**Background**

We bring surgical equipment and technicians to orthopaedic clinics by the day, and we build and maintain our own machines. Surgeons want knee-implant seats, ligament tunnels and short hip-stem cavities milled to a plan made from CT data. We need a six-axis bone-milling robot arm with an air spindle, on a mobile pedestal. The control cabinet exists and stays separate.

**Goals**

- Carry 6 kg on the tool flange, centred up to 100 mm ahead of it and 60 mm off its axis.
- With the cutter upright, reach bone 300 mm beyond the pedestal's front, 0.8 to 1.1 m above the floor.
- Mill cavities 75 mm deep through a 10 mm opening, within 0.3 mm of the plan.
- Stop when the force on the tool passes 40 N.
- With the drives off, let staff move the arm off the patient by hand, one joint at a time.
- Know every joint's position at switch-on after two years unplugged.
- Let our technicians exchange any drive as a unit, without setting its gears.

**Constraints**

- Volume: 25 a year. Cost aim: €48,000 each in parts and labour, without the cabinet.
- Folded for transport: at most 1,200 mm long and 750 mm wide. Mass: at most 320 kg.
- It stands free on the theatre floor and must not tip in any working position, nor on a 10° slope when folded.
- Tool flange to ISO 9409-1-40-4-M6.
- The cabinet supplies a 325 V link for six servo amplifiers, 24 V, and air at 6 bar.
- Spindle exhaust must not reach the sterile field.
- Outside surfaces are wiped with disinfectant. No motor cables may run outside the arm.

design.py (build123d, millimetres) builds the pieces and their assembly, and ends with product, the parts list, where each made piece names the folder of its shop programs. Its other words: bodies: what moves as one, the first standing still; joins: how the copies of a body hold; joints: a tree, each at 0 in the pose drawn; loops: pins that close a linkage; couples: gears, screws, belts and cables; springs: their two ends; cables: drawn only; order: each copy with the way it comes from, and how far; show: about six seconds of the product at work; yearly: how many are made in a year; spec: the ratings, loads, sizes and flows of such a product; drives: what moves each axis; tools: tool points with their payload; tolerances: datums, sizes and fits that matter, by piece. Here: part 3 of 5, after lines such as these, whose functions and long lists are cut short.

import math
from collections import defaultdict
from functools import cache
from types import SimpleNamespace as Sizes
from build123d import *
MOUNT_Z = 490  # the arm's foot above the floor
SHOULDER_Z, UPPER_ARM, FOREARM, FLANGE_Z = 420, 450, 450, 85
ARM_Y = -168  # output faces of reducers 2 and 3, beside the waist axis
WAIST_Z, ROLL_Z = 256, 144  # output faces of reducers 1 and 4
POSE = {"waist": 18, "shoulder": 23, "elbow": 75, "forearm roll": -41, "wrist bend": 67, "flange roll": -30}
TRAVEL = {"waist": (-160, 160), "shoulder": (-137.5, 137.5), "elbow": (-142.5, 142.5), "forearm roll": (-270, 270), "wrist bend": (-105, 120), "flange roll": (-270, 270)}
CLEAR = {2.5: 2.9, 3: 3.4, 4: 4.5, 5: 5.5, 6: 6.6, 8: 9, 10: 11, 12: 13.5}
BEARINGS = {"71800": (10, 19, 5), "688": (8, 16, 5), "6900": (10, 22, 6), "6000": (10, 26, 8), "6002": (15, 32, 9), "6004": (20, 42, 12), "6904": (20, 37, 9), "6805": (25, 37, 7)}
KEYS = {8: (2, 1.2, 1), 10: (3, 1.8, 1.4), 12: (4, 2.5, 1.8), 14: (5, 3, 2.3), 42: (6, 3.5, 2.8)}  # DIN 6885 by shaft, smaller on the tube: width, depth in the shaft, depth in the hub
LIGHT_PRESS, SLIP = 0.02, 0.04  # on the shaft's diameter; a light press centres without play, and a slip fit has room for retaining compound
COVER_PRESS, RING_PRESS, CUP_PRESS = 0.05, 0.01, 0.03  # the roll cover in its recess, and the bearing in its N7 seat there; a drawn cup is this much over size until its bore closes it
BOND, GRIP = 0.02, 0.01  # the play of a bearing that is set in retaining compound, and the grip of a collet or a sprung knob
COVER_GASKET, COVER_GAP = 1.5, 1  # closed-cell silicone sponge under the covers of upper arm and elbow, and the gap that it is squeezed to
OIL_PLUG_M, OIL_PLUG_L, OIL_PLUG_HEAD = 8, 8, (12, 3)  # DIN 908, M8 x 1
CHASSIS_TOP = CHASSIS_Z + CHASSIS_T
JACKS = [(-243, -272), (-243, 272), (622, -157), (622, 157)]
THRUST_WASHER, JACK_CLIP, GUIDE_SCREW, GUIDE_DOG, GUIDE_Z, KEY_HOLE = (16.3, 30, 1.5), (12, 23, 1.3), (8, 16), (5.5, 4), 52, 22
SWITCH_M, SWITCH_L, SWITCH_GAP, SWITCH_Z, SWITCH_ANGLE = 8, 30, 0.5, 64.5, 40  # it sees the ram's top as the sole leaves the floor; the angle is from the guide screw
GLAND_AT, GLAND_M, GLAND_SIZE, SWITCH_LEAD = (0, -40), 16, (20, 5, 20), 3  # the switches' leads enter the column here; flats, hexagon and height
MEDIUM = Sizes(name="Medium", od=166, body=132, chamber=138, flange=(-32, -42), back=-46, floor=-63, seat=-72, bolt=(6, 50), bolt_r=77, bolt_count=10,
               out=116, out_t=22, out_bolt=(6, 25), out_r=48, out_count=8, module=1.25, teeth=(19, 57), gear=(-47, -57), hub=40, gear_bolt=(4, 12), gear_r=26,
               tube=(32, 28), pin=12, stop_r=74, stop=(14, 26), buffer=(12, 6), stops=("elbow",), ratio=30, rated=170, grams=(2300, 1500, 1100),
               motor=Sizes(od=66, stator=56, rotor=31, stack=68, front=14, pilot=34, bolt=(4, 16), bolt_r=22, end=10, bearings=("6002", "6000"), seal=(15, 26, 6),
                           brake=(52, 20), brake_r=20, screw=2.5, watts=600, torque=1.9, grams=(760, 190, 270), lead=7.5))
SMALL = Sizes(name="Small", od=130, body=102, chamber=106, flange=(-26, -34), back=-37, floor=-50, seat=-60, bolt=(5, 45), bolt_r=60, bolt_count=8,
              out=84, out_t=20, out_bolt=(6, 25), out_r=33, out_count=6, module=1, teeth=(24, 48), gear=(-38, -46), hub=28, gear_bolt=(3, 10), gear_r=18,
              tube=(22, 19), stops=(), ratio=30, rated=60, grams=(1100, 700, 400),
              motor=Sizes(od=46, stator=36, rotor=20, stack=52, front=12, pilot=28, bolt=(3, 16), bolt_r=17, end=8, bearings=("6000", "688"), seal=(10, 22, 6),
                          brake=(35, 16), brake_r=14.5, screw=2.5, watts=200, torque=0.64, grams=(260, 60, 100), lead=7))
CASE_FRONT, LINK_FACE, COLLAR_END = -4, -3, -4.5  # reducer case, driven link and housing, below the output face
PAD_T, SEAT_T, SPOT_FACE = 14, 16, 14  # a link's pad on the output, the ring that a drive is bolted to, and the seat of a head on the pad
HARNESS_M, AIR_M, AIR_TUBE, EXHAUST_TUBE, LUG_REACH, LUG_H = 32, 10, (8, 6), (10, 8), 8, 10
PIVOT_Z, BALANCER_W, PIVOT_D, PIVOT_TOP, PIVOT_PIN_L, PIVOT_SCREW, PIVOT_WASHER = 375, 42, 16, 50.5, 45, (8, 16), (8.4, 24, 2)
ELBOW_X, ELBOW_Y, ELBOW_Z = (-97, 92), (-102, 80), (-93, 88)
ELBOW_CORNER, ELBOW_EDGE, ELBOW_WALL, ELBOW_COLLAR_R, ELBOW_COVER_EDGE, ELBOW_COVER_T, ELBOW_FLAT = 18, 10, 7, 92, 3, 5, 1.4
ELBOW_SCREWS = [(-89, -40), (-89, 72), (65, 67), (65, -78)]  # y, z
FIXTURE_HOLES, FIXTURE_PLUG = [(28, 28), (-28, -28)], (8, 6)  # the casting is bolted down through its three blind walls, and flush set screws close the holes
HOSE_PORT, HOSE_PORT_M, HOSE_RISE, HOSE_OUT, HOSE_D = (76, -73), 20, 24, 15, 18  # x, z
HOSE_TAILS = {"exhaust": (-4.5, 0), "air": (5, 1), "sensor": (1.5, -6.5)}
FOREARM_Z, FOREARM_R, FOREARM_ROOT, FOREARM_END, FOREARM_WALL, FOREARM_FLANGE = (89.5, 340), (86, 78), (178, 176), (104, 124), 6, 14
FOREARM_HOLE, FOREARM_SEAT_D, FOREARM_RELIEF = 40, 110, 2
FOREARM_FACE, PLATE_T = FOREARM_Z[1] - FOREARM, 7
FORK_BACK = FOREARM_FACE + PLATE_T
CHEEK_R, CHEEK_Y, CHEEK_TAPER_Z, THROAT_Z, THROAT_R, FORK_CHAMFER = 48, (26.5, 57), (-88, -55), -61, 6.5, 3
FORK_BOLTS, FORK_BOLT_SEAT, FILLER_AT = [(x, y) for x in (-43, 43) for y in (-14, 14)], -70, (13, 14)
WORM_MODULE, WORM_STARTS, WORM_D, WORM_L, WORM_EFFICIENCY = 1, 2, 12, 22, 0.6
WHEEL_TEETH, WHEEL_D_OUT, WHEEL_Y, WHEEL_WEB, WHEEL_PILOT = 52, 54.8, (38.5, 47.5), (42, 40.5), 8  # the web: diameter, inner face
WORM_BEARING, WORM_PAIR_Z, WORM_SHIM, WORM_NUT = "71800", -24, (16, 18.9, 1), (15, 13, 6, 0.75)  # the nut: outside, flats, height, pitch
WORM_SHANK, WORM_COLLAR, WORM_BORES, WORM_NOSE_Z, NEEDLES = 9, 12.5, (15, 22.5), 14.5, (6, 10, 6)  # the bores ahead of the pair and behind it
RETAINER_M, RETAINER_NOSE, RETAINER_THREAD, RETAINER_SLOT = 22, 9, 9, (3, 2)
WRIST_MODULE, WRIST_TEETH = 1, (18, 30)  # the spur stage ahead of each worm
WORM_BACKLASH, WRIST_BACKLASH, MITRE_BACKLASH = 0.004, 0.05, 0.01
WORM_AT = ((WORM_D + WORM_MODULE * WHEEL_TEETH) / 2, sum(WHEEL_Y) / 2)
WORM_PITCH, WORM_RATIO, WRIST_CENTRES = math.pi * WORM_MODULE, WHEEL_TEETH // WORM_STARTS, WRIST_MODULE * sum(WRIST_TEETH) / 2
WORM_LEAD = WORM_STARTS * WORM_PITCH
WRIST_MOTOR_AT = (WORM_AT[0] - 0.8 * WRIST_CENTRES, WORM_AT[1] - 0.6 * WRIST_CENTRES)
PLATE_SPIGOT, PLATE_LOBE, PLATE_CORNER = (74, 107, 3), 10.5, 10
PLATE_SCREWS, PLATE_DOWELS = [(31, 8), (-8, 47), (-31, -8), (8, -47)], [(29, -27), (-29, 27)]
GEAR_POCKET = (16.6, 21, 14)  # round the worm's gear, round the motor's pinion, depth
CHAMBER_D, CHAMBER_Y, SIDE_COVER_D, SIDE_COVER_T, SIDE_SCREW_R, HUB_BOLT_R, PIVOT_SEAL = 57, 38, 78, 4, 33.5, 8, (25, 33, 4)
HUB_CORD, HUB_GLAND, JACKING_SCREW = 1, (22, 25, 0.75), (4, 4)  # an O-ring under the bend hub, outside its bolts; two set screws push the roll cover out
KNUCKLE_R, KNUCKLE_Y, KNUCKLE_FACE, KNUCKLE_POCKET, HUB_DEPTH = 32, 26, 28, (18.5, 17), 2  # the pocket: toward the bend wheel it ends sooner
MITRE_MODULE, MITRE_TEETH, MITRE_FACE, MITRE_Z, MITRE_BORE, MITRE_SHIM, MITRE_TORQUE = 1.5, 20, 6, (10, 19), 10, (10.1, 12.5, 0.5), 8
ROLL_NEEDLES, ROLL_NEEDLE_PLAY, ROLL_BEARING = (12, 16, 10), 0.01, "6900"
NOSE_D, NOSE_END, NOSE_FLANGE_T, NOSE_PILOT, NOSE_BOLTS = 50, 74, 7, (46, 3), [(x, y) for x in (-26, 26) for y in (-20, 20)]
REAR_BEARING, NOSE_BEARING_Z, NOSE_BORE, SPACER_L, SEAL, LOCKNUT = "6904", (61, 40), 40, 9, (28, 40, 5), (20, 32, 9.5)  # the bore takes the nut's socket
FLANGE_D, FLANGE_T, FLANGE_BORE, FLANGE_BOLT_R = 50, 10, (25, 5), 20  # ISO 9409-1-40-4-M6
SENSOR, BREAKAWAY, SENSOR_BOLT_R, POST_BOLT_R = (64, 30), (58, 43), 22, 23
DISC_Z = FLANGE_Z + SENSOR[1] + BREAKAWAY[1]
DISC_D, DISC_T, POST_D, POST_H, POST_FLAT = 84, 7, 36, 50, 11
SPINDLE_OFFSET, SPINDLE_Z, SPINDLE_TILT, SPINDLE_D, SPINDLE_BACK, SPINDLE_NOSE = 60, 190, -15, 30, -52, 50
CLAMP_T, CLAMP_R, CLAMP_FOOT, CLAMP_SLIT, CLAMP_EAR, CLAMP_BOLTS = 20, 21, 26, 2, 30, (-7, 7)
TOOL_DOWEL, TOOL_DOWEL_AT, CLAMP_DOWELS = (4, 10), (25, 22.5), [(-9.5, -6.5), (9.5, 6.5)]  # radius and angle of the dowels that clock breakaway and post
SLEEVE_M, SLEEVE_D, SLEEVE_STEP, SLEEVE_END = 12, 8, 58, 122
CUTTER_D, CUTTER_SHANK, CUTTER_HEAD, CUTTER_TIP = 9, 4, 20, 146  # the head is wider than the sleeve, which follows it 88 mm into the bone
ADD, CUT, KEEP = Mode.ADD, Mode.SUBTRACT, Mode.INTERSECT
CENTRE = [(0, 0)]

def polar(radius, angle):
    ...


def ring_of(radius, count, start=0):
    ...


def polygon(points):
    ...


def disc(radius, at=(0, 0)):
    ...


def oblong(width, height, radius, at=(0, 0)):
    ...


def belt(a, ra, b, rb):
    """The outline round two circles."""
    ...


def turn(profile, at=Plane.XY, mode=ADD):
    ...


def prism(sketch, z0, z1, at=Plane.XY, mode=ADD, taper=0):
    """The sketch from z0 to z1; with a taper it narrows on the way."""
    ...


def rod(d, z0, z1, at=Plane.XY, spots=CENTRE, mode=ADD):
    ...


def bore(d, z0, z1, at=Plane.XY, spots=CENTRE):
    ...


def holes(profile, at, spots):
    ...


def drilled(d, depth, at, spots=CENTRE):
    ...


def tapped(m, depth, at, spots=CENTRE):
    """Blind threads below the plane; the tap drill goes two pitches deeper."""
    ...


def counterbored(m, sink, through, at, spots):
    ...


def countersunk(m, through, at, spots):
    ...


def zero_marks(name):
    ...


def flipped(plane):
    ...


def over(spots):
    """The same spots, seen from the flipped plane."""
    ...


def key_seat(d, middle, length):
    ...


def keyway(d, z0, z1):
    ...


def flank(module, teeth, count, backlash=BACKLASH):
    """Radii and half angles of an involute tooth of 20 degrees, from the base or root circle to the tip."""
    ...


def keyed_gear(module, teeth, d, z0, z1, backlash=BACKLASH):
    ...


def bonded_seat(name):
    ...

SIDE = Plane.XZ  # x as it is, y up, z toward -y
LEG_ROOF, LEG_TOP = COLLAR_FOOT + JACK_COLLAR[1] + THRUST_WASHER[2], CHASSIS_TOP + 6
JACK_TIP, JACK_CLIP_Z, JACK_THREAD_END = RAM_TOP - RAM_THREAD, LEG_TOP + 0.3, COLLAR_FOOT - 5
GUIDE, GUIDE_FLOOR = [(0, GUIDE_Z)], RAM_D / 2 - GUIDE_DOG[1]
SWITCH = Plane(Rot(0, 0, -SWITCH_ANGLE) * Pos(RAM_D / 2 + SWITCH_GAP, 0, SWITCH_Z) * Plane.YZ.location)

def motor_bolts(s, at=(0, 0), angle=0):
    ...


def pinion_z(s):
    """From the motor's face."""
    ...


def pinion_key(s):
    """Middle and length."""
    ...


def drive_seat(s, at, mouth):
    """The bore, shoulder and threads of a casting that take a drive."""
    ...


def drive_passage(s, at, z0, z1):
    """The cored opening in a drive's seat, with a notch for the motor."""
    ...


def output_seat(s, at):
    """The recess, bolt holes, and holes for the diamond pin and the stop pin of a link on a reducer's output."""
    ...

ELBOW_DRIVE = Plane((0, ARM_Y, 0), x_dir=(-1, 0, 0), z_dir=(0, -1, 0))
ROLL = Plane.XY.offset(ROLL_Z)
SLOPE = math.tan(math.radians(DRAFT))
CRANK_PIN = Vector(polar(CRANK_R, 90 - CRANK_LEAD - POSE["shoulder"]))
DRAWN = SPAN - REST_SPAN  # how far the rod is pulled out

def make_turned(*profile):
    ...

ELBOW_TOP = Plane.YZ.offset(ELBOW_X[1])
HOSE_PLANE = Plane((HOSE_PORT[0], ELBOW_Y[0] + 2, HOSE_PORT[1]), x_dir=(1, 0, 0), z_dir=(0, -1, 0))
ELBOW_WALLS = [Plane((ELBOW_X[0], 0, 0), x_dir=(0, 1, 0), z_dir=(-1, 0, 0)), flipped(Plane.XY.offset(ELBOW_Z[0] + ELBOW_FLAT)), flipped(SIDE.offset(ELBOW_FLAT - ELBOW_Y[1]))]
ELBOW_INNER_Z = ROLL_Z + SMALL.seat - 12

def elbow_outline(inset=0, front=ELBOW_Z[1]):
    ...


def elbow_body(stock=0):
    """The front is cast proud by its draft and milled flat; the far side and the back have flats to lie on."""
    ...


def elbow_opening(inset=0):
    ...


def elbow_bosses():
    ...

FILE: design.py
def elbow_room(stock=0):
    with BuildPart() as room:
        prism(elbow_opening(), ELBOW_X[0] + ELBOW_WALL, ELBOW_X[1] + stock, Plane.YZ)
        fillet(room.faces().sort_by(Axis.X)[0].edges(), 5)
        for boss in elbow_bosses():
            prism(boss, ELBOW_X[1] - 22, ELBOW_X[1] + stock, Plane.YZ, CUT)
        drive_passage(MEDIUM, ELBOW_DRIVE, MEDIUM.seat - SEAT_T - 1, MEDIUM.seat + stock)
        rod(MEDIUM.od - 2 * stock, MEDIUM.seat + stock, COLLAR_END + stock, ELBOW_DRIVE)
        drive_passage(SMALL, ROLL, ELBOW_INNER_Z - ROLL_Z - 1, ELBOW_Z[1] + 5 - ROLL_Z)
    return room.part


def elbow_front():
    return oblong(ELBOW_X[1] - ELBOW_X[0] + 24, ELBOW_Y[1] - ELBOW_Y[0] + 13, 11, (sum(ELBOW_X) / 2, (sum(ELBOW_Y) + 11) / 2))


def make_elbow():
    with BuildPart() as elbow:
        add(elbow_body())
        add(elbow_room(), mode=CUT)
        prism(elbow_front(), ELBOW_Z[1], ELBOW_Z[1] + 10, mode=CUT)
        drive_seat(MEDIUM, ELBOW_DRIVE, COLLAR_END)
        drive_seat(SMALL, ROLL, ELBOW_Z[1] - ROLL_Z)
        tapped(4, 10, ELBOW_TOP, ELBOW_SCREWS)
        bore(HOSE_PORT_M, -24, 0, HOSE_PLANE)
        bore(HOSE_PORT_M + 5, 0, 5, HOSE_PLANE)
        for wall in ELBOW_WALLS:
            bore(FIXTURE_PLUG[0], 0, -2 * ELBOW_WALL, wall, FIXTURE_HOLES)
        zero_marks("Elbow")
    return elbow.part


def elbow_cover_outline():
    return elbow_outline(ELBOW_X[1] * SLOPE, ELBOW_Z[1] + ELBOW_X[1] * SLOPE)


def make_elbow_cover():
    with BuildPart() as cover:
        prism(elbow_cover_outline(), 0, ELBOW_COVER_T)
        fillet(cover.faces().sort_by(Axis.Z)[-1].edges(), ELBOW_COVER_EDGE)
        countersunk(4, ELBOW_COVER_T, Plane.XY.offset(ELBOW_COVER_T), ELBOW_SCREWS)
    return cover.part


def make_elbow_gasket():
    with BuildPart() as gasket:
        prism(elbow_cover_outline(), 0, COVER_GASKET)
        prism((elbow_opening() - elbow_bosses()).face(), 0, COVER_GASKET, mode=CUT)
        bore(CLEAR[4], 0, COVER_GASKET, spots=ELBOW_SCREWS)
    return gasket.part


def make_hose_coupling():
    """An angled bulkhead coupling for the coaxial hose; inside, supply, exhaust and the sensor's plug each have their own tail."""
    with BuildPart() as coupling:
        turn([(0, -20), (HOSE_PORT_M, -20), (HOSE_PORT_M, 0), (HOSE_PORT_M + 4, 0), (HOSE_PORT_M + 4, HOSE_OUT + 9, 2), (0, HOSE_OUT + 9)])
        for d, spot in zip((EXHAUST_TUBE[1], AIR_TUBE[1], 5), HOSE_TAILS.values()):
            rod(d, -28, -20, spots=[spot])
        prism(belt((0, 0), 10, (HOSE_RISE, 0), 10), HOSE_OUT - 9, HOSE_OUT + 9)
        rod(HOSE_D - 1, 0, -20, SIDE, [(HOSE_RISE, HOSE_OUT)])
    return coupling.part


# ---------------------------------------------------------------- forearm
def plate_outline(play=0):
    """The spigot of the wrist's motor plate."""
    outline = oblong(PLATE_SPIGOT[0] + play, PLATE_SPIGOT[1] + play, PLATE_CORNER + play / 2)
    for side in (-1, 1):
        outline += belt((side * WORM_AT[0], side * WORM_AT[1]), PLATE_LOBE + play / 2, (side * 20, side * (WORM_AT[1] - 14)), PLATE_LOBE + play / 2)
        outline += belt((side * WORM_AT[0], side * WORM_AT[1]), PLATE_LOBE + play / 2, (0, side * WORM_AT[1]), PLATE_LOBE + play / 2)
    outline = outline.face()
    hollows = [v for v in outline.vertices() if 20 < abs(v.Y) < PLATE_SPIGOT[1] / 2 - PLATE_CORNER - 1 and v.X * v.Y > 0 and abs(abs(v.X) - (PLATE_SPIGOT[0] + play) / 2) < 0.001]
    return outline.fillet_2d(7 - play / 2, hollows)


def forearm_skin(wall, z0, z1):
    """A cone with four flats."""
    along = lambda ends, z: ends[0] + (ends[1] - ends[0]) * (z - FOREARM_Z[0]) / (FOREARM_Z[1] - FOREARM_Z[0])
    turn([(0, z0), *((2 * (along(FOREARM_R, z) - wall), z) for z in (z0, z1)), (0, z1)])
    flats = lambda z: [along(ends, z) / 2 - wall for ends in zip(FOREARM_ROOT, FOREARM_END)]
    loft([polygon([(i * flats(z)[0], j * flats(z)[1], z) for i, j in ((-1, -1), (1, -1), (1, 1), (-1, 1))]) for z in (z0, z1)], ruled=True, mode=KEEP)


def forearm_body(stock=0):
    with BuildPart() as body:
        forearm_skin(0, FOREARM_Z[0] - stock, FOREARM_Z[1] + stock)
    return body.part


def forearm_room(stock=0):
    flange = FOREARM_Z[1] - FOREARM_FLANGE
    with BuildPart() as room:
        forearm_skin(FOREARM_WALL, FOREARM_Z[0] - stock, flange)
        bore(200, ROLL_Z + LINK_FACE - FOREARM_RELIEF, ROLL_Z + PAD_T + 2)
        rod(FOREARM_HOLE, ROLL_Z - 10, flange)
        prism(oblong(PLATE_SPIGOT[0] - 4, PLATE_SPIGOT[1] - 4, PLATE_CORNER), flange, FOREARM_Z[1] + stock)
    return room.part


def make_forearm():
    with BuildPart() as forearm:
        add(forearm_body())
        add(forearm_room(), mode=CUT)
        bore(FOREARM_SEAT_D, LINK_FACE - FOREARM_RELIEF, LINK_FACE, ROLL)
        output_seat(SMALL, ROLL)
        prism(plate_outline(0.1), FOREARM_Z[1] - FOREARM_FLANGE - 1, FOREARM_Z[1], mode=CUT)
        bore(5, FOREARM_Z[1] - FOREARM_FLANGE, FOREARM_Z[1], spots=FORK_BOLTS)
        zero_marks("Forearm")
    return forearm.part


# ================================================================ wrist
# The bend drive lies in the cheek at +y; the roll drive is the same, half a turn round.
BEND_SIDE = Plane((0, 0, 0), x_dir=(1, 0, 0), z_dir=(0, 1, 0))
ROLL_SIDE = Plane((0, 0, 0), x_dir=(-1, 0, 0), z_dir=(0, -1, 0))
FORK_REAR = flipped(Plane.XY.offset(FORK_BACK))
PIVOT_BEARING_Y = CHAMBER_Y - BEARINGS["6805"][2]
COVER_Y = CHEEK_Y[1] - SIDE_COVER_T
SIDE_SCREW, SIDE_SCREWS = (3, 10), ring_of(SIDE_SCREW_R, 3, 60)
HUB_BOLTS, HUB_DOWEL = ring_of(HUB_BOLT_R, 4)[1:], [(HUB_BOLT_R, 0)]
GEAR_LINE = math.degrees(math.atan2(WORM_AT[1] - WRIST_MOTOR_AT[1], WORM_AT[0] - WRIST_MOTOR_AT[0]))
FORK_BEVEL = FOREARM_END[1] / 2 - CHEEK_Y[1] + FORK_CHAMFER
WORM_NOSE, WORM_TAIL = WORM_NOSE_Z + NEEDLES[2], FORK_BACK - NEEDLES[2]
PAIR_BORE, PAIR_SEAT, PAIR_WIDTH = BEARINGS[WORM_BEARING]
PAIR_FLOOR, PAIR_BACK = WORM_PAIR_Z + WORM_SHIM[2], WORM_PAIR_Z - 2 * PAIR_WIDTH
RETAINER_BACK = PAIR_BACK - RETAINER_NOSE - RETAINER_THREAD
WORM_HOLE = [(0, FORK_BACK), (WORM_BORES[1], FORK_BACK), (WORM_BORES[1], RETAINER_BACK), (RETAINER_M, RETAINER_BACK), (RETAINER_M, PAIR_BACK - 4), (RETAINER_M - 1, PAIR_BACK - 4),
             (RETAINER_M - 1, PAIR_BACK - 2), (PAIR_SEAT, PAIR_BACK - 2), (PAIR_SEAT, PAIR_FLOOR), (WORM_BORES[0], PAIR_FLOOR), (WORM_BORES[0], WORM_NOSE_Z), (NEEDLES[1], WORM_NOSE_Z),
             (NEEDLES[1], WORM_NOSE), (0, WORM_NOSE)]
PIVOT_SEAT, PIVOT_SHOULDER = bonded_seat("6805"), PIVOT_SEAL[1]
HUB_END = KNUCKLE_Y - HUB_DEPTH
MITRE_SEAT = MITRE_Z[1] + MITRE_SHIM[2]
WRIST_MOTOR_Z = FOREARM_FACE - PLATE_SPIGOT[2]


def both(spot):
    return [spot, (-spot[0], -spot[1])]


WRIST_MOTOR_BOLTS = [p for motor in both(WRIST_MOTOR_AT) for p in motor_bolts(SMALL, motor, GEAR_LINE)]


def fork_profile():
    half = FOREARM_END[0] / 2
    lean = math.degrees(math.atan2(half, -FORK_BACK) - math.asin(CHEEK_R / math.hypot(half, FORK_BACK)))
    nose = [polar(CHEEK_R, a) for a in (lean, 90, 180 - lean)]
    return Face(Wire([Edge.make_three_point_arc(*nose), *Wire.make_polygon([nose[2], (-half, FORK_BACK), (half, FORK_BACK), nose[0]], close=False).edges()]))


def fork_plan():
    half, cheek = FOREARM_END[1] / 2, CHEEK_Y[1]
    side = [(half, FORK_BACK), (half, CHEEK_TAPER_Z[0]), (cheek, CHEEK_TAPER_Z[1]), (cheek, CHEEK_R + 1)]
    return polygon(side + [(-y, z) for y, z in reversed(side)])


def gear_pocket(side):
    (worm, motor), (worm_r, motor_r, _) = [both(spot)[side] for spot in (WORM_AT, WRIST_MOTOR_AT)], GEAR_POCKET
    return belt(motor, motor_r, worm, worm_r)


def throat_outline():
    return oblong(2 * CHEEK_Y[0], CHEEK_R + 15 - THROAT_Z, THROAT_R, (0, (CHEEK_R + 15 + THROAT_Z) / 2))


def make_wrist_fork():
    half = FOREARM_END[1] / 2
    with BuildPart() as fork:
        prism(fork_profile(), -half, half, SIDE)
        sides = [face.edges() for face in fork.faces().filter_by(Axis.Y)]
        chamfer([e for edges in sides for e in edges if e.center().Z > FORK_BACK + 1], FORK_BEVEL)
        prism(fork_plan(), -half, half, Plane.YZ, KEEP)
        prism(throat_outline(), -half, half, Plane.YZ, CUT)
        for k, side in enumerate((BEND_SIDE, ROLL_SIDE)):
            turn([(0, 0), (PIVOT_SHOULDER, 0), (PIVOT_SHOULDER, PIVOT_BEARING_Y), (PIVOT_SEAT, PIVOT_BEARING_Y), (PIVOT_SEAT, CHAMBER_Y), (CHAMBER_D, CHAMBER_Y), (CHAMBER_D, COVER_Y),
                  (SIDE_COVER_D, COVER_Y), (SIDE_COVER_D, half), (0, half)], side, CUT)
            tapped(3, 7, side.offset(COVER_Y), SIDE_SCREWS)
            prism(gear_pocket(k), FORK_BACK, FORK_BACK + GEAR_POCKET[2], mode=CUT)
        holes(WORM_HOLE, Plane.XY, both(WORM_AT))
        counterbored(5, THROAT_Z - FORK_BOLT_SEAT, THROAT_Z - FORK_BACK, Plane.XY.offset(THROAT_Z), FORK_BOLTS)
        tapped(4, 10, FORK_REAR, over(PLATE_SCREWS))
        drilled(4, 9, FORK_REAR, over(PLATE_DOWELS))
        holes([(0, THROAT_Z), (OIL_PLUG_M, THROAT_Z), (OIL_PLUG_M, THROAT_Z - OIL_PLUG_L - 2), (OIL_PLUG_M - 1, THROAT_Z - OIL_PLUG_L - 2), (OIL_PLUG_M - 1, FORK_BACK), (0, FORK_BACK)],
              Plane.XY, both(FILLER_AT))
        zero_marks("Wrist fork")
    return fork.part


def plate_flange():
    half_x, half_y = (width / 2 for width in FOREARM_END)
    side = [(half_x - FORK_BEVEL, -half_y), (half_x, FORK_BEVEL - half_y), (half_x, half_y - FORK_BEVEL), (half_x - FORK_BEVEL, half_y)]
    return polygon(side + [(-x, y) for x, y in reversed(side)])


def make_motor_plate():
    """It carries both motors and closes the gear pockets."""
    with BuildPart() as plate:
        prism(plate_flange(), FOREARM_FACE, FORK_BACK)
        prism(plate_outline(), WRIST_MOTOR_Z, FOREARM_FACE)
        bore(NEEDLES[1], WORM_TAIL, FORK_BACK, spots=both(WORM_AT))
        for d, spots in ((SMALL.motor.pilot, both(WRIST_MOTOR_AT)), (CLEAR[3], WRIST_MOTOR_BOLTS), (CLEAR[4], PLATE_SCREWS), (4, PLATE_DOWELS), (CLEAR[5], FORK_BOLTS)):
            bore(d, WRIST_MOTOR_Z, FORK_BACK, spots=spots)
    return plate.part


WORM_GEAR_Z = (WRIST_MOTOR_Z + pinion_z(SMALL)[0] + 1, WRIST_MOTOR_Z + pinion_z(SMALL)[1])  # it passes over the motor's screws
WORM_KEY = (sum(WORM_GEAR_Z) / 2, pinion_key(SMALL)[1])
WORM_TIP, WORM_ROOT, FLANK_SLOPE = WORM_D + 2 * WORM_MODULE, WORM_D - 2.4 * WORM_MODULE, math.tan(math.radians(20))
WORM_FLOAT, WORM_GEAR_SEAT = 1, SMALL.motor.end - SLIP
NUT_THREAD = (PAIR_BACK, PAIR_BACK - WORM_NUT[2] - 1)
WORM = [(0, WORM_NOSE - WORM_FLOAT), (NEEDLES[0], WORM_NOSE - WORM_FLOAT, 0.5), (NEEDLES[0], WORM_NOSE_Z - 2), (WORM_SHANK, WORM_NOSE_Z - 2), (WORM_SHANK, WORM_L / 2), (WORM_TIP, WORM_L / 2),
        (WORM_TIP, -WORM_L / 2), (WORM_SHANK, -WORM_L / 2), (WORM_SHANK, WORM_PAIR_Z + 3), (WORM_COLLAR, WORM_PAIR_Z + 3), (WORM_COLLAR, WORM_PAIR_Z), (PAIR_BORE, WORM_PAIR_Z),
        (PAIR_BORE, NUT_THREAD[1]), (WORM_SHANK, NUT_THREAD[1] - 0.5), (WORM_SHANK, WORM_GEAR_Z[1]), (WORM_GEAR_SEAT, WORM_GEAR_Z[1]), (WORM_GEAR_SEAT, FORK_BACK + 2, 0.3),
        (NEEDLES[0], FORK_BACK + 2), (NEEDLES[0], WORM_TAIL + WORM_FLOAT, 0.5), (0, WORM_TAIL + WORM_FLOAT)]
PAIR_NUT = [(PAIR_BORE, PAIR_BACK - WORM_NUT[2]), (WORM_NUT[0], PAIR_BACK - WORM_NUT[2], 0.4), (WORM_NUT[0], PAIR_BACK - 1), (WORM_COLLAR, PAIR_BACK - 1), (WORM_COLLAR, PAIR_BACK), (PAIR_BORE, PAIR_BACK)]
RETAINER = [(WORM_SHIM[0], RETAINER_BACK), (RETAINER_M, RETAINER_BACK, 0.6), (RETAINER_M, PAIR_BACK - RETAINER_NOSE, 0.6), (PAIR_SEAT - 0.2, PAIR_BACK - RETAINER_NOSE), (PAIR_SEAT - 0.2, PAIR_BACK, 0.3),
            (WORM_SHIM[0], PAIR_BACK)]


def make_needle_bearing(size, play):
    """The cup with its needles, which run on a hard journal."""
    inside, outside, width = size[0] + play, size[1] + CUP_PRESS, size[2]
    return make_turned((inside, 0, 0.3), (outside, 0, 0.4), (outside, width, 0.4), (inside, width, 0.3))


def make_worm_nut():
    outside, flats, height, _ = WORM_NUT
    with BuildPart() as nut:
        turn(PAIR_NUT)
        for side in (-1, 1):
            prism(oblong(2 * outside, 4, 0.5, (0, side * (flats / 2 + 2))), PAIR_BACK - height, PAIR_BACK - height / 2, mode=CUT)
    return nut.part


def retainer_slot():
    return oblong(RETAINER_M + 10, RETAINER_SLOT[0], RETAINER_SLOT[0] / 2 - 0.2)


def make_worm_retainer():
    """It clamps the pair's outer rings, and is turned by a tube with two dogs."""
    with BuildPart() as ring:
        turn(RETAINER)
        prism(retainer_slot(), RETAINER_BACK, RETAINER_BACK + RETAINER_SLOT[1], mode=CUT)
    return ring.part


def make_wrist_pinion():
    with BuildPart() as pinion:
        keyed_gear(WRIST_MODULE, WRIST_TEETH[0], SMALL.motor.end, *pinion_z(SMALL), WRIST_BACKLASH)
    return pinion.part


def make_worm_gear():
    with BuildPart() as gear:
        keyed_gear(WRIST_MODULE, WRIST_TEETH[1], SMALL.motor.end, *WORM_GEAR_Z, WRIST_BACKLASH)
    return gear.part


def make_worm():
    """Right-handed; a groove's middle passes +x at z = 0."""
    # The thread thickens by 0.02 mm a millimetre, so that the shim ahead of the bearing pair takes up the play; it is drawn even
    half = lambda r: WORM_PITCH / 4 + (r - WORM_D / 2) * FLANK_SLOPE
    root, mouth, count = WORM_ROOT / 2, WORM_TIP / 2 + 0.3, math.ceil(WORM_L / 2 / WORM_PITCH)
    section = polygon([(root, 0, -half(root)), (mouth, 0, -half(mouth)), (mouth, 0, half(mouth)), (root, 0, half(root))])
    groove = Solid.sweep(section, Wire([Edge.make_helix(WORM_LEAD, WORM_LEAD, WORM_D / 2)]), is_frenet=True)
    with BuildPart() as worm:
        turn(WORM)
        for k in range(-count - WORM_STARTS, count + 1):
            add(Pos(0, 0, k * WORM_PITCH) * groove, mode=CUT)
        key_seat(SMALL.motor.end, *WORM_KEY)
    return worm.part


def tooth_gap(beside):
    """What the hob's thread sweeps out of the wheel as both turn, in the plane this far beside the worm's axis."""
    centres, pitch_r = WORM_AT[0], WORM_MODULE * WHEEL_TEETH / 2
    reach = math.sqrt((WORM_TIP / 2 + 0.2 * WORM_MODULE) ** 2 - beside**2)

    def swept(radius, side, depth, way):
        along = way * math.sqrt(max(radius**2 - (centres - depth) ** 2, 0))
        half = WORM_PITCH / 4 + WORM_BACKLASH / 2 - (math.hypot(beside, depth) - WORM_D / 2) * FLANK_SLOPE
        return math.atan2(along, centres - depth) - (along - WORM_LEAD * math.atan2(beside, depth) / math.tau - side * half) / pitch_r

    def flank_point(radius, side):
        depths = [reach - (reach - centres + radius) * (1 - (k / 200) ** 2) for k in range(201)]
        angle = side * max(side * swept(radius, side, depth, way) for depth in depths for way in (-1, 1))
        return Vector(*polar(radius, math.degrees(angle)), WORM_AT[1] + beside)

    root, rim = centres - reach, WHEEL_D_OUT / 2 + 0.1
    radii = [root + (rim - root) * (0.04 + 0.96 * k / 9) for k in range(10)]
    near, far = ([flank_point(radius, side) for radius in radii] for side in (-1, 1))
    return Wire([Edge.make_spline(near, parameters=list(range(10))), Edge.make_line(near[-1], far[-1]), Edge.make_spline(far[::-1], parameters=list(range(10))), Edge.make_line(far[0], near[0])])


@cache
def throated_wheel():
    """A tooth points along +x."""
    half, (web_d, web_y) = (WHEEL_Y[1] - WHEEL_Y[0]) / 2 + 0.1, WHEEL_WEB
    gap = Solid.make_loft([tooth_gap(half * k / 4) for k in range(-4, 5)])
    with BuildPart() as wheel:
        turn([(0, web_y), (web_d, web_y), (web_d, WHEEL_Y[0]), (WHEEL_D_OUT, WHEEL_Y[0]), (WHEEL_D_OUT, WHEEL_Y[1]), (0, WHEEL_Y[1])])
        with Locations((0, 0, WORM_AT[1])):
            Torus(WORM_AT[0], WORM_D / 2 - WORM_MODULE, mode=CUT)
        with PolarLocations(0, WHEEL_TEETH, 180 / WHEEL_TEETH):
            add(gap, mode=CUT)
    return wheel.part


HUB_PILOT, ROLL_SEAT_D, ROLL_BEARING_Y = WHEEL_PILOT + LIGHT_PRESS, 12, WHEEL_Y[1] + 0.5
BEND_HUB = [(0, HUB_END), (25, HUB_END, 0.3), (25, CHAMBER_Y), (28, CHAMBER_Y), (28, WHEEL_WEB[1]), (HUB_PILOT, WHEEL_WEB[1]), (HUB_PILOT, WHEEL_Y[1] - 2, 0.4), (0, WHEEL_Y[1] - 2)]
ROLL_HUB, TRUNNION_SEAT, TRUNNION_END = (19, CHAMBER_Y - 2), 24, KNUCKLE_POCKET[0]
ROLL_KEY, MITRE_KEY = ((ROLL_HUB[1] + WHEEL_Y[1]) / 2, 10), (sum(MITRE_Z) / 2, 8)
ROLL_NEEDLE_Y, (ROLL_END_D, ROLL_END_SEAT, ROLL_END_L) = MITRE_SEAT + 0.5, BEARINGS[ROLL_BEARING]
ROLL_NEEDLE_END, ROLL_END = ROLL_NEEDLE_Y + ROLL_NEEDLES[2], ROLL_BEARING_Y + ROLL_END_L
TRUNNION = [(ROLL_NEEDLES[1], TRUNNION_END, 0.3), (TRUNNION_SEAT - SLIP, TRUNNION_END, 0.4), (TRUNNION_SEAT - SLIP, KNUCKLE_Y), (25, KNUCKLE_Y + 0.5), (25, CHAMBER_Y), (28, CHAMBER_Y), (28, CHAMBER_Y + 2),
            (ROLL_HUB[0] + 1, CHAMBER_Y + 2), (ROLL_HUB[0] + 1, ROLL_HUB[1] - 1), (17, ROLL_HUB[1] - 1), (17, ROLL_NEEDLE_END), (ROLL_NEEDLES[1], ROLL_NEEDLE_END)]
ROLL_SHAFT = [(0, MITRE_Z[0]), (MITRE_BORE, MITRE_Z[0], 0.3), (MITRE_BORE, MITRE_SEAT), (ROLL_NEEDLES[0], MITRE_SEAT, 0.3), (ROLL_NEEDLES[0], ROLL_NEEDLE_END + 0.5), (15, ROLL_NEEDLE_END + 0.5), (15, ROLL_HUB[1]),
              (ROLL_SEAT_D + LIGHT_PRESS, ROLL_HUB[1]), (ROLL_SEAT_D + LIGHT_PRESS, ROLL_BEARING_Y, 0.3), (ROLL_END_D, ROLL_BEARING_Y), (ROLL_END_D, ROLL_END, 0.3), (0, ROLL_END)]
BEND_COVER = [(0, COVER_Y), (SIDE_COVER_D - 0.1, COVER_Y, 0.5), (SIDE_COVER_D - 0.1, CHEEK_Y[1], 0.5), (0, CHEEK_Y[1])]
ROLL_COVER = [(0, ROLL_END + 0.5), (18, ROLL_END + 0.5), (18, ROLL_END), (ROLL_END_SEAT - RING_PRESS, ROLL_END), (ROLL_END_SEAT - RING_PRESS, ROLL_BEARING_Y + 0.5, 0.3),
              (30, ROLL_BEARING_Y + 0.5, 0.5), (30, COVER_Y), (SIDE_COVER_D + COVER_PRESS, COVER_Y, 0.5), (SIDE_COVER_D + COVER_PRESS, CHEEK_Y[1], 0.5), (0, CHEEK_Y[1])]
COVER_JACKS = ring_of(SIDE_SCREW_R, 2, 90)


def hub_holes():
    bore(CLEAR[4], HUB_END, WHEEL_Y[1], spots=HUB_BOLTS)
    bore(4, HUB_END, WHEEL_Y[1], spots=HUB_DOWEL)


def make_bend_hub():
    with BuildPart() as hub:
        turn(BEND_HUB)
        hub_holes()
    return hub.part


def make_bend_wheel():
    with BuildPart() as wheel:
        add(throated_wheel())
        bore(WHEEL_PILOT, *WHEEL_Y)
        hub_holes()
    return wheel.part


def make_roll_wheel():
    with BuildPart() as wheel:
        add(throated_wheel())
        rod(ROLL_HUB[0], ROLL_HUB[1], WHEEL_WEB[1])
        bore(ROLL_SEAT_D, ROLL_HUB[1], WHEEL_Y[1])
        keyway(ROLL_SEAT_D, ROLL_HUB[1], WHEEL_Y[1])
    return wheel.part


def make_trunnion():
    return make_turned(*TRUNNION)


def make_roll_shaft():
    with BuildPart() as shaft:
        turn(ROLL_SHAFT)
        key_seat(ROLL_SEAT_D, *ROLL_KEY)
        key_seat(MITRE_BORE, *MITRE_KEY)
    return shaft.part


def side_cover(profile):
    turn(profile)
    countersunk(3, SIDE_COVER_T, Plane.XY.offset(CHEEK_Y[1]), SIDE_SCREWS)


def make_bend_cover():
    with BuildPart() as cover:
        side_cover(BEND_COVER)
    return cover.part


def make_roll_cover():
    with BuildPart() as cover:
        side_cover(ROLL_COVER)
        bore(JACKING_SCREW[0], COVER_Y, CHEEK_Y[1], spots=COVER_JACKS)
    return cover.part


def make_mitre_gear():
    """The cone's apex is the origin; the teeth are those of the back cone's spur gear."""
    r, slant = MITRE_MODULE * MITRE_TEETH / 2, math.sqrt(0.5)
    twin = MITRE_TEETH / slant
    side = flank(MITRE_MODULE, twin, 5, MITRE_BACKLASH)
    side = [(r / slant - 1.25 * MITRE_MODULE, side[0][1])] + side[1:]
    heel = [(r + (q - r / slant) * slant, r - (q - r / slant) * slant, a / slant) for q, a in side]
    tooth = [(radius / z, -a) for radius, z, a in heel] + [(radius / z, a) for radius, z, a in reversed(heel)]
    section = lambda z: polygon([(*polar(spread * z, a + k * 360 / MITRE_TEETH), z) for k in range(MITRE_TEETH) for spread, a in tooth])
    toe, (front, back) = 2 * r - MITRE_FACE / slant, MITRE_Z
    with BuildPart() as gear:
        loft([section(z) for z in (8, 18)], ruled=True)
        turn([(0, front + 2), (2 * (toe - front - 2), front + 2), (2 * (toe - 8), 8), (2 * (2 * r - 8), 8), (2 * (2 * r - 17), 17), (0, 17)], mode=KEEP)
        turn([(0, front), (15, front), (15, 13), (22, 16), (22, back - 1.5), (12.6, back - 1.5), (12.6, back), (0, back)])
        bore(MITRE_BORE + SLIP, 0, back)
        keyway(MITRE_BORE, 0, back)
    return gear.part


def knuckle_profile():
    back = [polar(KNUCKLE_R, a) for a in (180, 270, 0)]
    return Face(Wire([Edge.make_three_point_arc(*back), *Wire.make_polygon([back[2], (KNUCKLE_R, KNUCKLE_FACE), (-KNUCKLE_R, KNUCKLE_FACE), back[0]], close=False).edges()]))


def knuckle_pocket():
    wide, short = KNUCKLE_POCKET
    return oblong(2 * wide, wide + short, 6.5, (0, (short - wide) / 2))


def make_knuckle():
    face = Plane.XY.offset(KNUCKLE_FACE)
    with BuildPart() as knuckle:
        prism(knuckle_profile(), -KNUCKLE_Y, KNUCKLE_Y, SIDE)
        prism(knuckle_pocket(), -KNUCKLE_POCKET[0], KNUCKLE_FACE, mode=CUT)
        bore(NOSE_PILOT[0], -NOSE_PILOT[1], 0, face)
        tapped(4, 11, face, NOSE_BOLTS)
        bore(TRUNNION_SEAT, 0, KNUCKLE_Y, ROLL_SIDE)
        bore(25, HUB_END, KNUCKLE_Y, BEND_SIDE)
        inside, outside, depth = HUB_GLAND
        turn([(inside, HUB_END), (outside, HUB_END), (outside, HUB_END - depth), (inside, HUB_END - depth)], BEND_SIDE, CUT)
        bore(4, 0, KNUCKLE_Y, BEND_SIDE, HUB_BOLTS + HUB_DOWEL)
    return knuckle.part


NOSE_BACK = KNUCKLE_FACE - NOSE_PILOT[1] + 0.5
SEAL_Z = NOSE_END - SEAL[2]
SPACER_Z = NOSE_BEARING_Z[1] + BEARINGS[REAR_BEARING][2]
NOSE = [(NOSE_BORE, NOSE_BACK, 0.5), (NOSE_PILOT[0] - SLIP, NOSE_BACK, 0.5), (NOSE_PILOT[0] - SLIP, KNUCKLE_FACE), (84, KNUCKLE_FACE), (84, KNUCKLE_FACE + NOSE_FLANGE_T), (NOSE_D, KNUCKLE_FACE + NOSE_FLANGE_T),
        (NOSE_D, NOSE_END, 1), (SEAL[1], NOSE_END, 0.5), (SEAL[1], SEAL_Z), (bonded_seat("6805"), SEAL_Z, 0.3), (bonded_seat("6805"), NOSE_BEARING_Z[0]), (34, NOSE_BEARING_Z[0]), (34, NOSE_BEARING_Z[0] - 3),
        (29, NOSE_BEARING_Z[0] - 3), (29, SPACER_Z), (bonded_seat(REAR_BEARING), SPACER_Z), (bonded_seat(REAR_BEARING), NOSE_BEARING_Z[1], 0.3), (NOSE_BORE, NOSE_BEARING_Z[1])]
NUT_Z, NUT_THREAD_END = NOSE_BEARING_Z[1] - LOCKNUT[2], NOSE_BEARING_Z[1] - 1.8
BEARING_SPACER = [(20.1, 0, 0.2), (23.5, 0), (23.5, SPACER_L), (20.1, SPACER_L, 0.2)]  # ground to length, it sets the preload, and the nut is tightened against it
FLANGE_SEATS = [(25, SPACER_Z + SPACER_L, 0.4), (25, NOSE_BEARING_Z[0] + 7), (SEAL[0], NOSE_BEARING_Z[0] + 7, 0.4), (SEAL[0], FLANGE_Z - FLANGE_T)]

TOOL_FLANGE = [(0, MITRE_Z[0]), (MITRE_BORE, MITRE_Z[0], 0.3), (MITRE_BORE, MITRE_SEAT), (15, MITRE_SEAT, 0.5), (15, NUT_Z - 1), (LOCKNUT[0], NUT_Z - 1, 0.7), (LOCKNUT[0], NUT_THREAD_END),
               (LOCKNUT[0] - 1.6, NUT_THREAD_END), (LOCKNUT[0] - 1.6, NUT_THREAD_END + 2), (20, NUT_THREAD_END + 2), (20, SPACER_Z + SPACER_L), *FLANGE_SEATS,
               (FLANGE_D - SLIP, FLANGE_Z - FLANGE_T, 0.5), (FLANGE_D - SLIP, FLANGE_Z, 0.5), (FLANGE_BORE[0], FLANGE_Z, 0.5),
               (FLANGE_BORE[0], FLANGE_Z - FLANGE_BORE[1]), (0, FLANGE_Z - FLANGE_BORE[1])]
FLANGE_BOLTS, FLANGE_DOWEL = ring_of(FLANGE_BOLT_R, 4, 45), [(FLANGE_BOLT_R, 0)]


def nose_outline():
    return oblong(2 * KNUCKLE_R, 2 * KNUCKLE_Y, 3)


def make_nose():
    with BuildPart() as nose:
        turn(NOSE)
        prism(nose_outline(), NOSE_BACK, NOSE_END, mode=KEEP)
        bore(CLEAR[4], KNUCKLE_FACE, KNUCKLE_FACE + NOSE_FLANGE_T, spots=NOSE_BOLTS)
        zero_marks("Nose")
    return nose.part


def make_bearing_spacer():
    return make_turned(*BEARING_SPACER)


def make_tool_flange():
    with BuildPart() as flange:
        turn(TOOL_FLANGE)
        bore(6, FLANGE_Z - FLANGE_T, FLANGE_Z, spots=FLANGE_BOLTS + FLANGE_DOWEL)
        key_seat(MITRE_BORE, *MITRE_KEY)
        zero_marks("Tool flange")
    return flange.part


def make_locknut():
    thread, outside, height = LOCKNUT
    with BuildPart() as nut:
        turn([(thread, 0), (outside, 0, 0.5), (outside, height - 2), (23.5, height - 0.5), (23.5, height), (thread, height)])
        with PolarLocations(outside / 2, 4):
            Box(4, 4, 2 * height, mode=CUT)
    return nut.part


# ================================================================ tool
SENSOR_TOP = FLANGE_Z + SENSOR[1]
SENSOR_BOLTS, POST_BOLTS = ring_of(SENSOR_BOLT_R, 4), ring_of(POST_BOLT_R, 4, 45)
TOOL_DOWELS = [polar(*TOOL_DOWEL_AT)]
SPINDLE = Plane(Pos(SPINDLE_OFFSET, 0, SPINDLE_Z) * Rot(SPINDLE_TILT, 0, 0))
CLAMP_FACE = POST_FLAT - SPINDLE_OFFSET
CLAMP_BOLT_PLANE = Plane((CLAMP_FACE, 0, 0), x_dir=(0, 1, 0), z_dir=(-1, 0, 0))
CLAMP_BOLT_SPOTS = [(u, 0) for u in CLAMP_BOLTS]
CLAMP_SCREW, EAR_HALF = [(CLAMP_R + 4, 0)], 9
POST_TOP = DISC_Z + POST_H
POST = [(0, DISC_Z - 3), (25 - SLIP, DISC_Z - 3, 0.5), (25 - SLIP, DISC_Z), (DISC_D, DISC_Z, 1), (DISC_D, DISC_Z + DISC_T, 1.5), (POST_D, DISC_Z + DISC_T), (POST_D, POST_TOP, 3), (0, POST_TOP)]
SLEEVE_THREAD, COLLET_Z = SPINDLE_NOSE - 8.5, 15


def dowel_holes(at, spots=TOOL_DOWELS):
    drilled(TOOL_DOWEL[0], TOOL_DOWEL[1] / 2 + 1, at, spots)


def make_force_sensor():
    with BuildPart() as sensor:
        turn([(0, FLANGE_Z - 4), (25 - SLIP, FLANGE_Z - 4, 0.5), (25 - SLIP, FLANGE_Z), (SENSOR[0], FLANGE_Z, 1), (SENSOR[0], SENSOR_TOP, 1), (25, SENSOR_TOP), (25, SENSOR_TOP - 4), (0, SENSOR_TOP - 4)])
        counterbored(6, SENSOR[1] - 12, SENSOR[1], Plane.XY.offset(SENSOR_TOP), FLANGE_BOLTS)
        bore(6, FLANGE_Z, FLANGE_Z + 8, spots=FLANGE_DOWEL)
        bore(5, SENSOR_TOP - 10, SENSOR_TOP, spots=SENSOR_BOLTS)
        dowel_holes(Plane.XY.offset(SENSOR_TOP))
        rod(7, 0, SENSOR[0] / 2 + 4, Plane.YZ, [(0, SENSOR_TOP - 15)])
    return sensor.part


def make_breakaway():
    d, height = BREAKAWAY
    with BuildPart() as coupling:
        turn([(0, SENSOR_TOP - 3), (25 - SLIP, SENSOR_TOP - 3, 0.5), (25 - SLIP, SENSOR_TOP), (d, SENSOR_TOP, 1), (d, SENSOR_TOP + 20), (d - 2, SENSOR_TOP + 21), (d, SENSOR_TOP + 22),
              (d, DISC_Z, 1), (25, DISC_Z), (25, DISC_Z - 4), (0, DISC_Z - 4)])
        counterbored(5, height - 12, height, Plane.XY.offset(DISC_Z), SENSOR_BOLTS)
        bore(5, DISC_Z - 11, DISC_Z, spots=POST_BOLTS)
        dowel_holes(flipped(Plane.XY.offset(SENSOR_TOP)), over(TOOL_DOWELS))
        dowel_holes(Plane.XY.offset(DISC_Z))
    return coupling.part


def post_bolt_plane():
    return Plane(SPINDLE.location * CLAMP_BOLT_PLANE.offset(2 * POST_FLAT).location)


def post_seat_plane():
    return flipped(post_bolt_plane().offset(-2 * POST_FLAT))


def make_tool_post():
    with BuildPart() as post:
        turn(POST)
        for side in (-1, 1):
            prism(oblong(20, 60, 1, (side * (POST_FLAT + 10), 0)), DISC_Z + DISC_T, POST_TOP, mode=CUT)
        bore(CLEAR[5], DISC_Z, DISC_Z + DISC_T, spots=POST_BOLTS)
        bore(CLEAR[5], -2 * POST_FLAT, 0, post_bolt_plane(), CLAMP_BOLT_SPOTS)
        bore(TOOL_DOWEL[0], DISC_Z, DISC_Z + DISC_T, spots=TOOL_DOWELS)
        dowel_holes(post_seat_plane(), over(CLAMP_DOWELS))
    return post.part


def clamp_outline():
    arm = polygon([(CLAMP_FACE, -CLAMP_FOOT / 2), (0, -CLAMP_FOOT / 2), (0, CLAMP_FOOT / 2), (CLAMP_FACE, CLAMP_FOOT / 2)])
    outline = (disc(CLAMP_R) + arm + oblong(CLAMP_EAR, 2 * EAR_HALF, 2, (CLAMP_EAR / 2, 0))).face()
    return outline.fillet_2d(4.5, [v for v in outline.vertices() if abs(math.hypot(v.X, v.Y) - CLAMP_R) < 0.01 and v.Y])


def make_spindle_clamp():
    with BuildPart() as clamp:
        prism(clamp_outline(), -CLAMP_T / 2, CLAMP_T / 2)
        bore(SPINDLE_D, -CLAMP_T, CLAMP_T)
        tapped(5, 11, CLAMP_BOLT_PLANE, CLAMP_BOLT_SPOTS)
        dowel_holes(CLAMP_BOLT_PLANE, CLAMP_DOWELS)
        bore(5, 0, -EAR_HALF, SIDE, CLAMP_SCREW)
        bore(CLEAR[5], 0, EAR_HALF, SIDE, CLAMP_SCREW)
        prism(polygon([(0, -CLAMP_SLIT / 2), (40, -CLAMP_SLIT / 2), (40, CLAMP_SLIT / 2), (0, CLAMP_SLIT / 2)]), -CLAMP_T, CLAMP_T, mode=CUT)
    return clamp.part


def make_spindle_body():
    d, ring = SPINDLE_D, CLAMP_T / 2
    with BuildPart() as body:
        turn([(0, SPINDLE_BACK), (22, SPINDLE_BACK, 1), (22, SPINDLE_BACK + 16), (d - 0.02, SPINDLE_BACK + 20), (d - 0.02, ring), (d + 6, ring, 1), (d + 6, ring + 18, 1), (d + 1, ring + 18), (d + 1, ring + 24),
              (SLEEVE_M + 5, SPINDLE_NOSE), (SLEEVE_M, SPINDLE_NOSE), (SLEEVE_M, SPINDLE_NOSE - 9), (10, SPINDLE_NOSE - 9), (10, ring + 20), (16.1, ring + 20), (16.1, -20), (0, -20)])
        with Locations((0, 0, ring + 9)), PolarLocations(d / 2 + 4, 12):  # the grip of the collet's lock ring
            Cylinder(2.5, 18, mode=CUT)
    return body.part


def make_spindle_rotor():
    with BuildPart() as rotor:
        turn([(0, -19.95), (16, -19.95), (16, CLAMP_T / 2 + 19.95), (9.5, CLAMP_T / 2 + 19.95), (9.5, SPINDLE_NOSE - 10), (CUTTER_SHANK - GRIP, SPINDLE_NOSE - 10), (CUTTER_SHANK - GRIP, COLLET_Z), (0, COLLET_Z)])
    return rotor.part


def make_support_sleeve():
    """Its ball bearings carry the cutter's shank up to the head."""
    inside = CUTTER_SHANK + SLIP
    return make_turned((inside, SLEEVE_THREAD), (SLEEVE_M, SLEEVE_THREAD, 0.7), (SLEEVE_M, SPINDLE_NOSE), (SLEEVE_M + 3, SPINDLE_NOSE), (SLEEVE_M + 3, SPINDLE_NOSE + 4),
                       (SLEEVE_D, SLEEVE_STEP), (SLEEVE_D, SLEEVE_END, 1), (inside, SLEEVE_END))


def make_cutter():
    with BuildPart() as cutter:
        turn([(0, COLLET_Z), (CUTTER_SHANK, COLLET_Z, 0.5), (CUTTER_SHANK, CUTTER_TIP - CUTTER_HEAD - 2), (CUTTER_D, CUTTER_TIP - CUTTER_HEAD), (CUTTER_D, CUTTER_TIP - 2),
              (CUTTER_D - 4, CUTTER_TIP), (0, CUTTER_TIP)])
        with Locations((0, 0, CUTTER_TIP - CUTTER_HEAD / 2 + 2)), PolarLocations(CUTTER_D / 2, 4):  # straight flutes
            Box(0.4 * CUTTER_D, 0.3 * CUTTER_D, CUTTER_HEAD, rotation=(0, 0, 25), mode=CUT)
    return cutter.part


# ================================================================ assembly
IN_BASE = Pos(0, 0, MOUNT_Z)
IN_SHOULDER = IN_BASE * Rot(0, 0, POSE["waist"])
IN_ARM = IN_SHOULDER * Pos(0, 0, SHOULDER_Z) * Rot(0, -POSE["shoulder"], 0)
IN_ELBOW = IN_ARM * Pos(0, 0, UPPER_ARM) * Rot(0, -POSE["elbow"], 0)
IN_FOREARM = IN_ELBOW * Rot(0, 0, POSE["forearm roll"])
IN_WRIST = IN_FOREARM * Pos(0, 0, FOREARM)
IN_KNUCKLE = IN_WRIST * Rot(0, -POSE["wrist bend"], 0)
IN_FLANGE = IN_KNUCKLE * Rot(0, 0, POSE["flange roll"])
IN_SPINDLE = IN_FLANGE * SPINDLE.location
IN_CAN = IN_ARM * Pos(0, ARM_Y - BALANCER_W, PIVOT_Z) * Rot(0, -math.degrees(math.atan2(CRANK_PIN.X, PIVOT_Z - CRANK_PIN.Y)), 0)
IN_ROD = IN_CAN * Pos(0, 0, -DRAWN)
FLOOR, OVER = Location(), Rot(180, 0, 0)
UP, DOWN = (0, 0, 1), (0, 0, -1)

PLACES, BODIES, STANDARD, SEALS = defaultdict(list), defaultdict(list, frame=[]), {}, {}
JOINS, JOINTS, COUPLES, DRIVES, ORDER = [], [], [], [], []


def point(frame, at=(0, 0, 0)):
    return [round(v, 4) for v in (frame * Pos(*at)).position]


def way(frame, direction=UP):
    return [round(v, 6) for v in ((frame * Pos(*direction)).position - frame.position).normalized()]


def lift(frame, z, spots=CENTRE):
    return [frame * Pos(x, y, z) for x, y in spots]


def fit(piece, body, *places):
    """Gives a piece one more copy at each place, and returns their names."""
    names = [f"{piece}-{len(PLACES[piece]) + k + 1}" for k in range(len(places))]
    PLACES[piece] += places
    BODIES[body] += names
    return names


def put(steps, copies, frame, direction=UP, travel=60, **more):
    steps.append({"put": copies, "from": way(frame, direction), "travel": travel, **more})
    return copies


def group(name, *first):
    """Starts a sub-assembly with these copies, and returns its steps."""
    return [{"group": name}, {"put": list(first)}]


def built(steps):
    ORDER.append({**steps[0], "steps": steps[1:]})
    return ["@" + steps[0]["group"]]


def join(kind, first, *others):
    JOINS.extend([a, b, kind] for a in first for copies in others for b in copies)


def standard(name, bought, body, *places):
    STANDARD[name] = {"bought": bought}
    return fit(name, body, *places)


def screws(steps, body, size, frame, spots, z=0, kind="ISO4762", finish=None):
    """Screws whose heads bear at this z of the frame, put in from above it."""
    m, length = size
    name = {"ISO4762": "Cap screw", "ISO7380": "Button screw", "ISO10642": "Flat screw", "ISO4026": "Set screw"}[kind] + f" M{m}x{length}"
    copies = standard(name, f"{kind} M{m}x{length}", body, *lift(frame, z, spots))
    if finish:
        STANDARD[name]["finish"] = finish
    return put(steps, copies, frame, UP, length + 2)


def dowels(d, length, body, frame, spots, z):
    return standard(f"Dowel {d}x{length}", f"ISO2338 {d}x{length}", body, *lift(frame, z, spots))


def diamond_pin(name, body, frame, spot, centre=(0, 0)):
    """Its head points down the frame's z. Before its retaining compound sets, it is turned to give way toward the pilot or dowel that centres the piece."""
    return fit(name, body, frame * Pos(*spot) * Rot(0, 0, math.degrees(math.atan2(spot[1] - centre[1], spot[0] - centre[0]))))


def key(d, seat, body, frame):
    middle, length = seat
    width = KEYS[d][0]
    name = f"Key {width}x{length} for {d}"
    STANDARD[name] = {"bought": f"parallel key DIN 6885 A {width}x{width}x{length}", "finish": "steel", "material": "steel C45"}
    return fit(name, body, frame * Pos(0, 0, middle))


def bearing(name, inner_body, outer_body, frame, z):
    rings = {f"Bearing {name} inner": inner_body, f"Bearing {name} outer": outer_body}
    if name not in (WORM_BEARING, REAR_BEARING):
        STANDARD.update({ring: {"bought": f"BEARING {name}"} for ring in rings})
    return [fit(ring, body, *lift(frame, z)) for ring, body in rings.items()]


def o_ring(inside, cord, body, frame, z):
    return standard(f"O ring {inside}x{cord}", f"ORING {inside}x{cord}", body, *lift(frame, z))


def lip_seal(size, body, frame, z):
    name = "Lip seal {}x{}x{}".format(*size)
    SEALS[name] = size
    return fit(name, body, *lift(frame, z))


def earth_lug(steps, body, frame):
    """It lies on bare metal, under a screw of its own."""
    put(steps, fit("Earth lug", body, frame), frame)
    screws(steps, body, (4, 6), frame, CENTRE, 1)


def hinge(name, on, moves, frame, direction=UP, **more):
    if name in TRAVEL:
        more["range"] = [end - POSE[name] for end in TRAVEL[name]]
    JOINTS.append({"name": name, "type": "hinge", "on": on, "moves": moves, "at": point(frame), "axis": way(frame, direction), **more})


def meshing(angle, teeth, other_teeth, line=0):
    """The angle of a spur gear that lies along this line from one at the given angle."""
    return line + 180 + 180 / other_teeth - (angle - line) * teeth / other_teeth


# ---------------------------------------------------------------- pedestal
# It stands on its jacks, whose self-locking screws are turned from above with a T-key, through the plugged holes in the deck.
# One turn sets it on its castors, and ten lift the soles 23 mm clear; jacks and castors are listed with the frame, without joints
# A switch in each leg lies in the stop circuit, so the arm moves only while all four rams are down.
AT_JACKS = [Pos(x, y) * Rot(0, 0, SWITCH_ANGLE - math.copysign(90, y)) for x, y in JACKS]
AT_SWITCHES, AT_GLAND = [place * SWITCH.location for place in AT_JACKS], Pos(*GLAND_AT, CHASSIS_TOP)


def build_jack(frame):
    screw = fit("Jack screw", "frame", frame)
    steps = group(f"jack {len(PLACES['Jack screw'])}", *screw)
    put(steps, fit("Thrust washer", "frame", *lift(frame, LEG_ROOF - THRUST_WASHER[2])), frame)
    ram = put(steps, fit("Jack ram", "frame", frame), frame, DOWN)
    join("glue", ram, put(steps, fit("Jack sole", "frame", frame), frame, DOWN))
    put(ORDER, built(steps), frame, DOWN, 150)
    put(ORDER, standard("Jack clip", f"DIN6799 {JACK_CLIP[0]}", "frame", *lift(frame, JACK_CLIP_Z)), frame, (-1, 0, 0), 25)
    put(ORDER, fit("Guide screw", "frame", *lift(frame * Plane.YZ.location, GUIDE_FLOOR + 0.5, GUIDE)), frame, (1, 0, 0), 25)
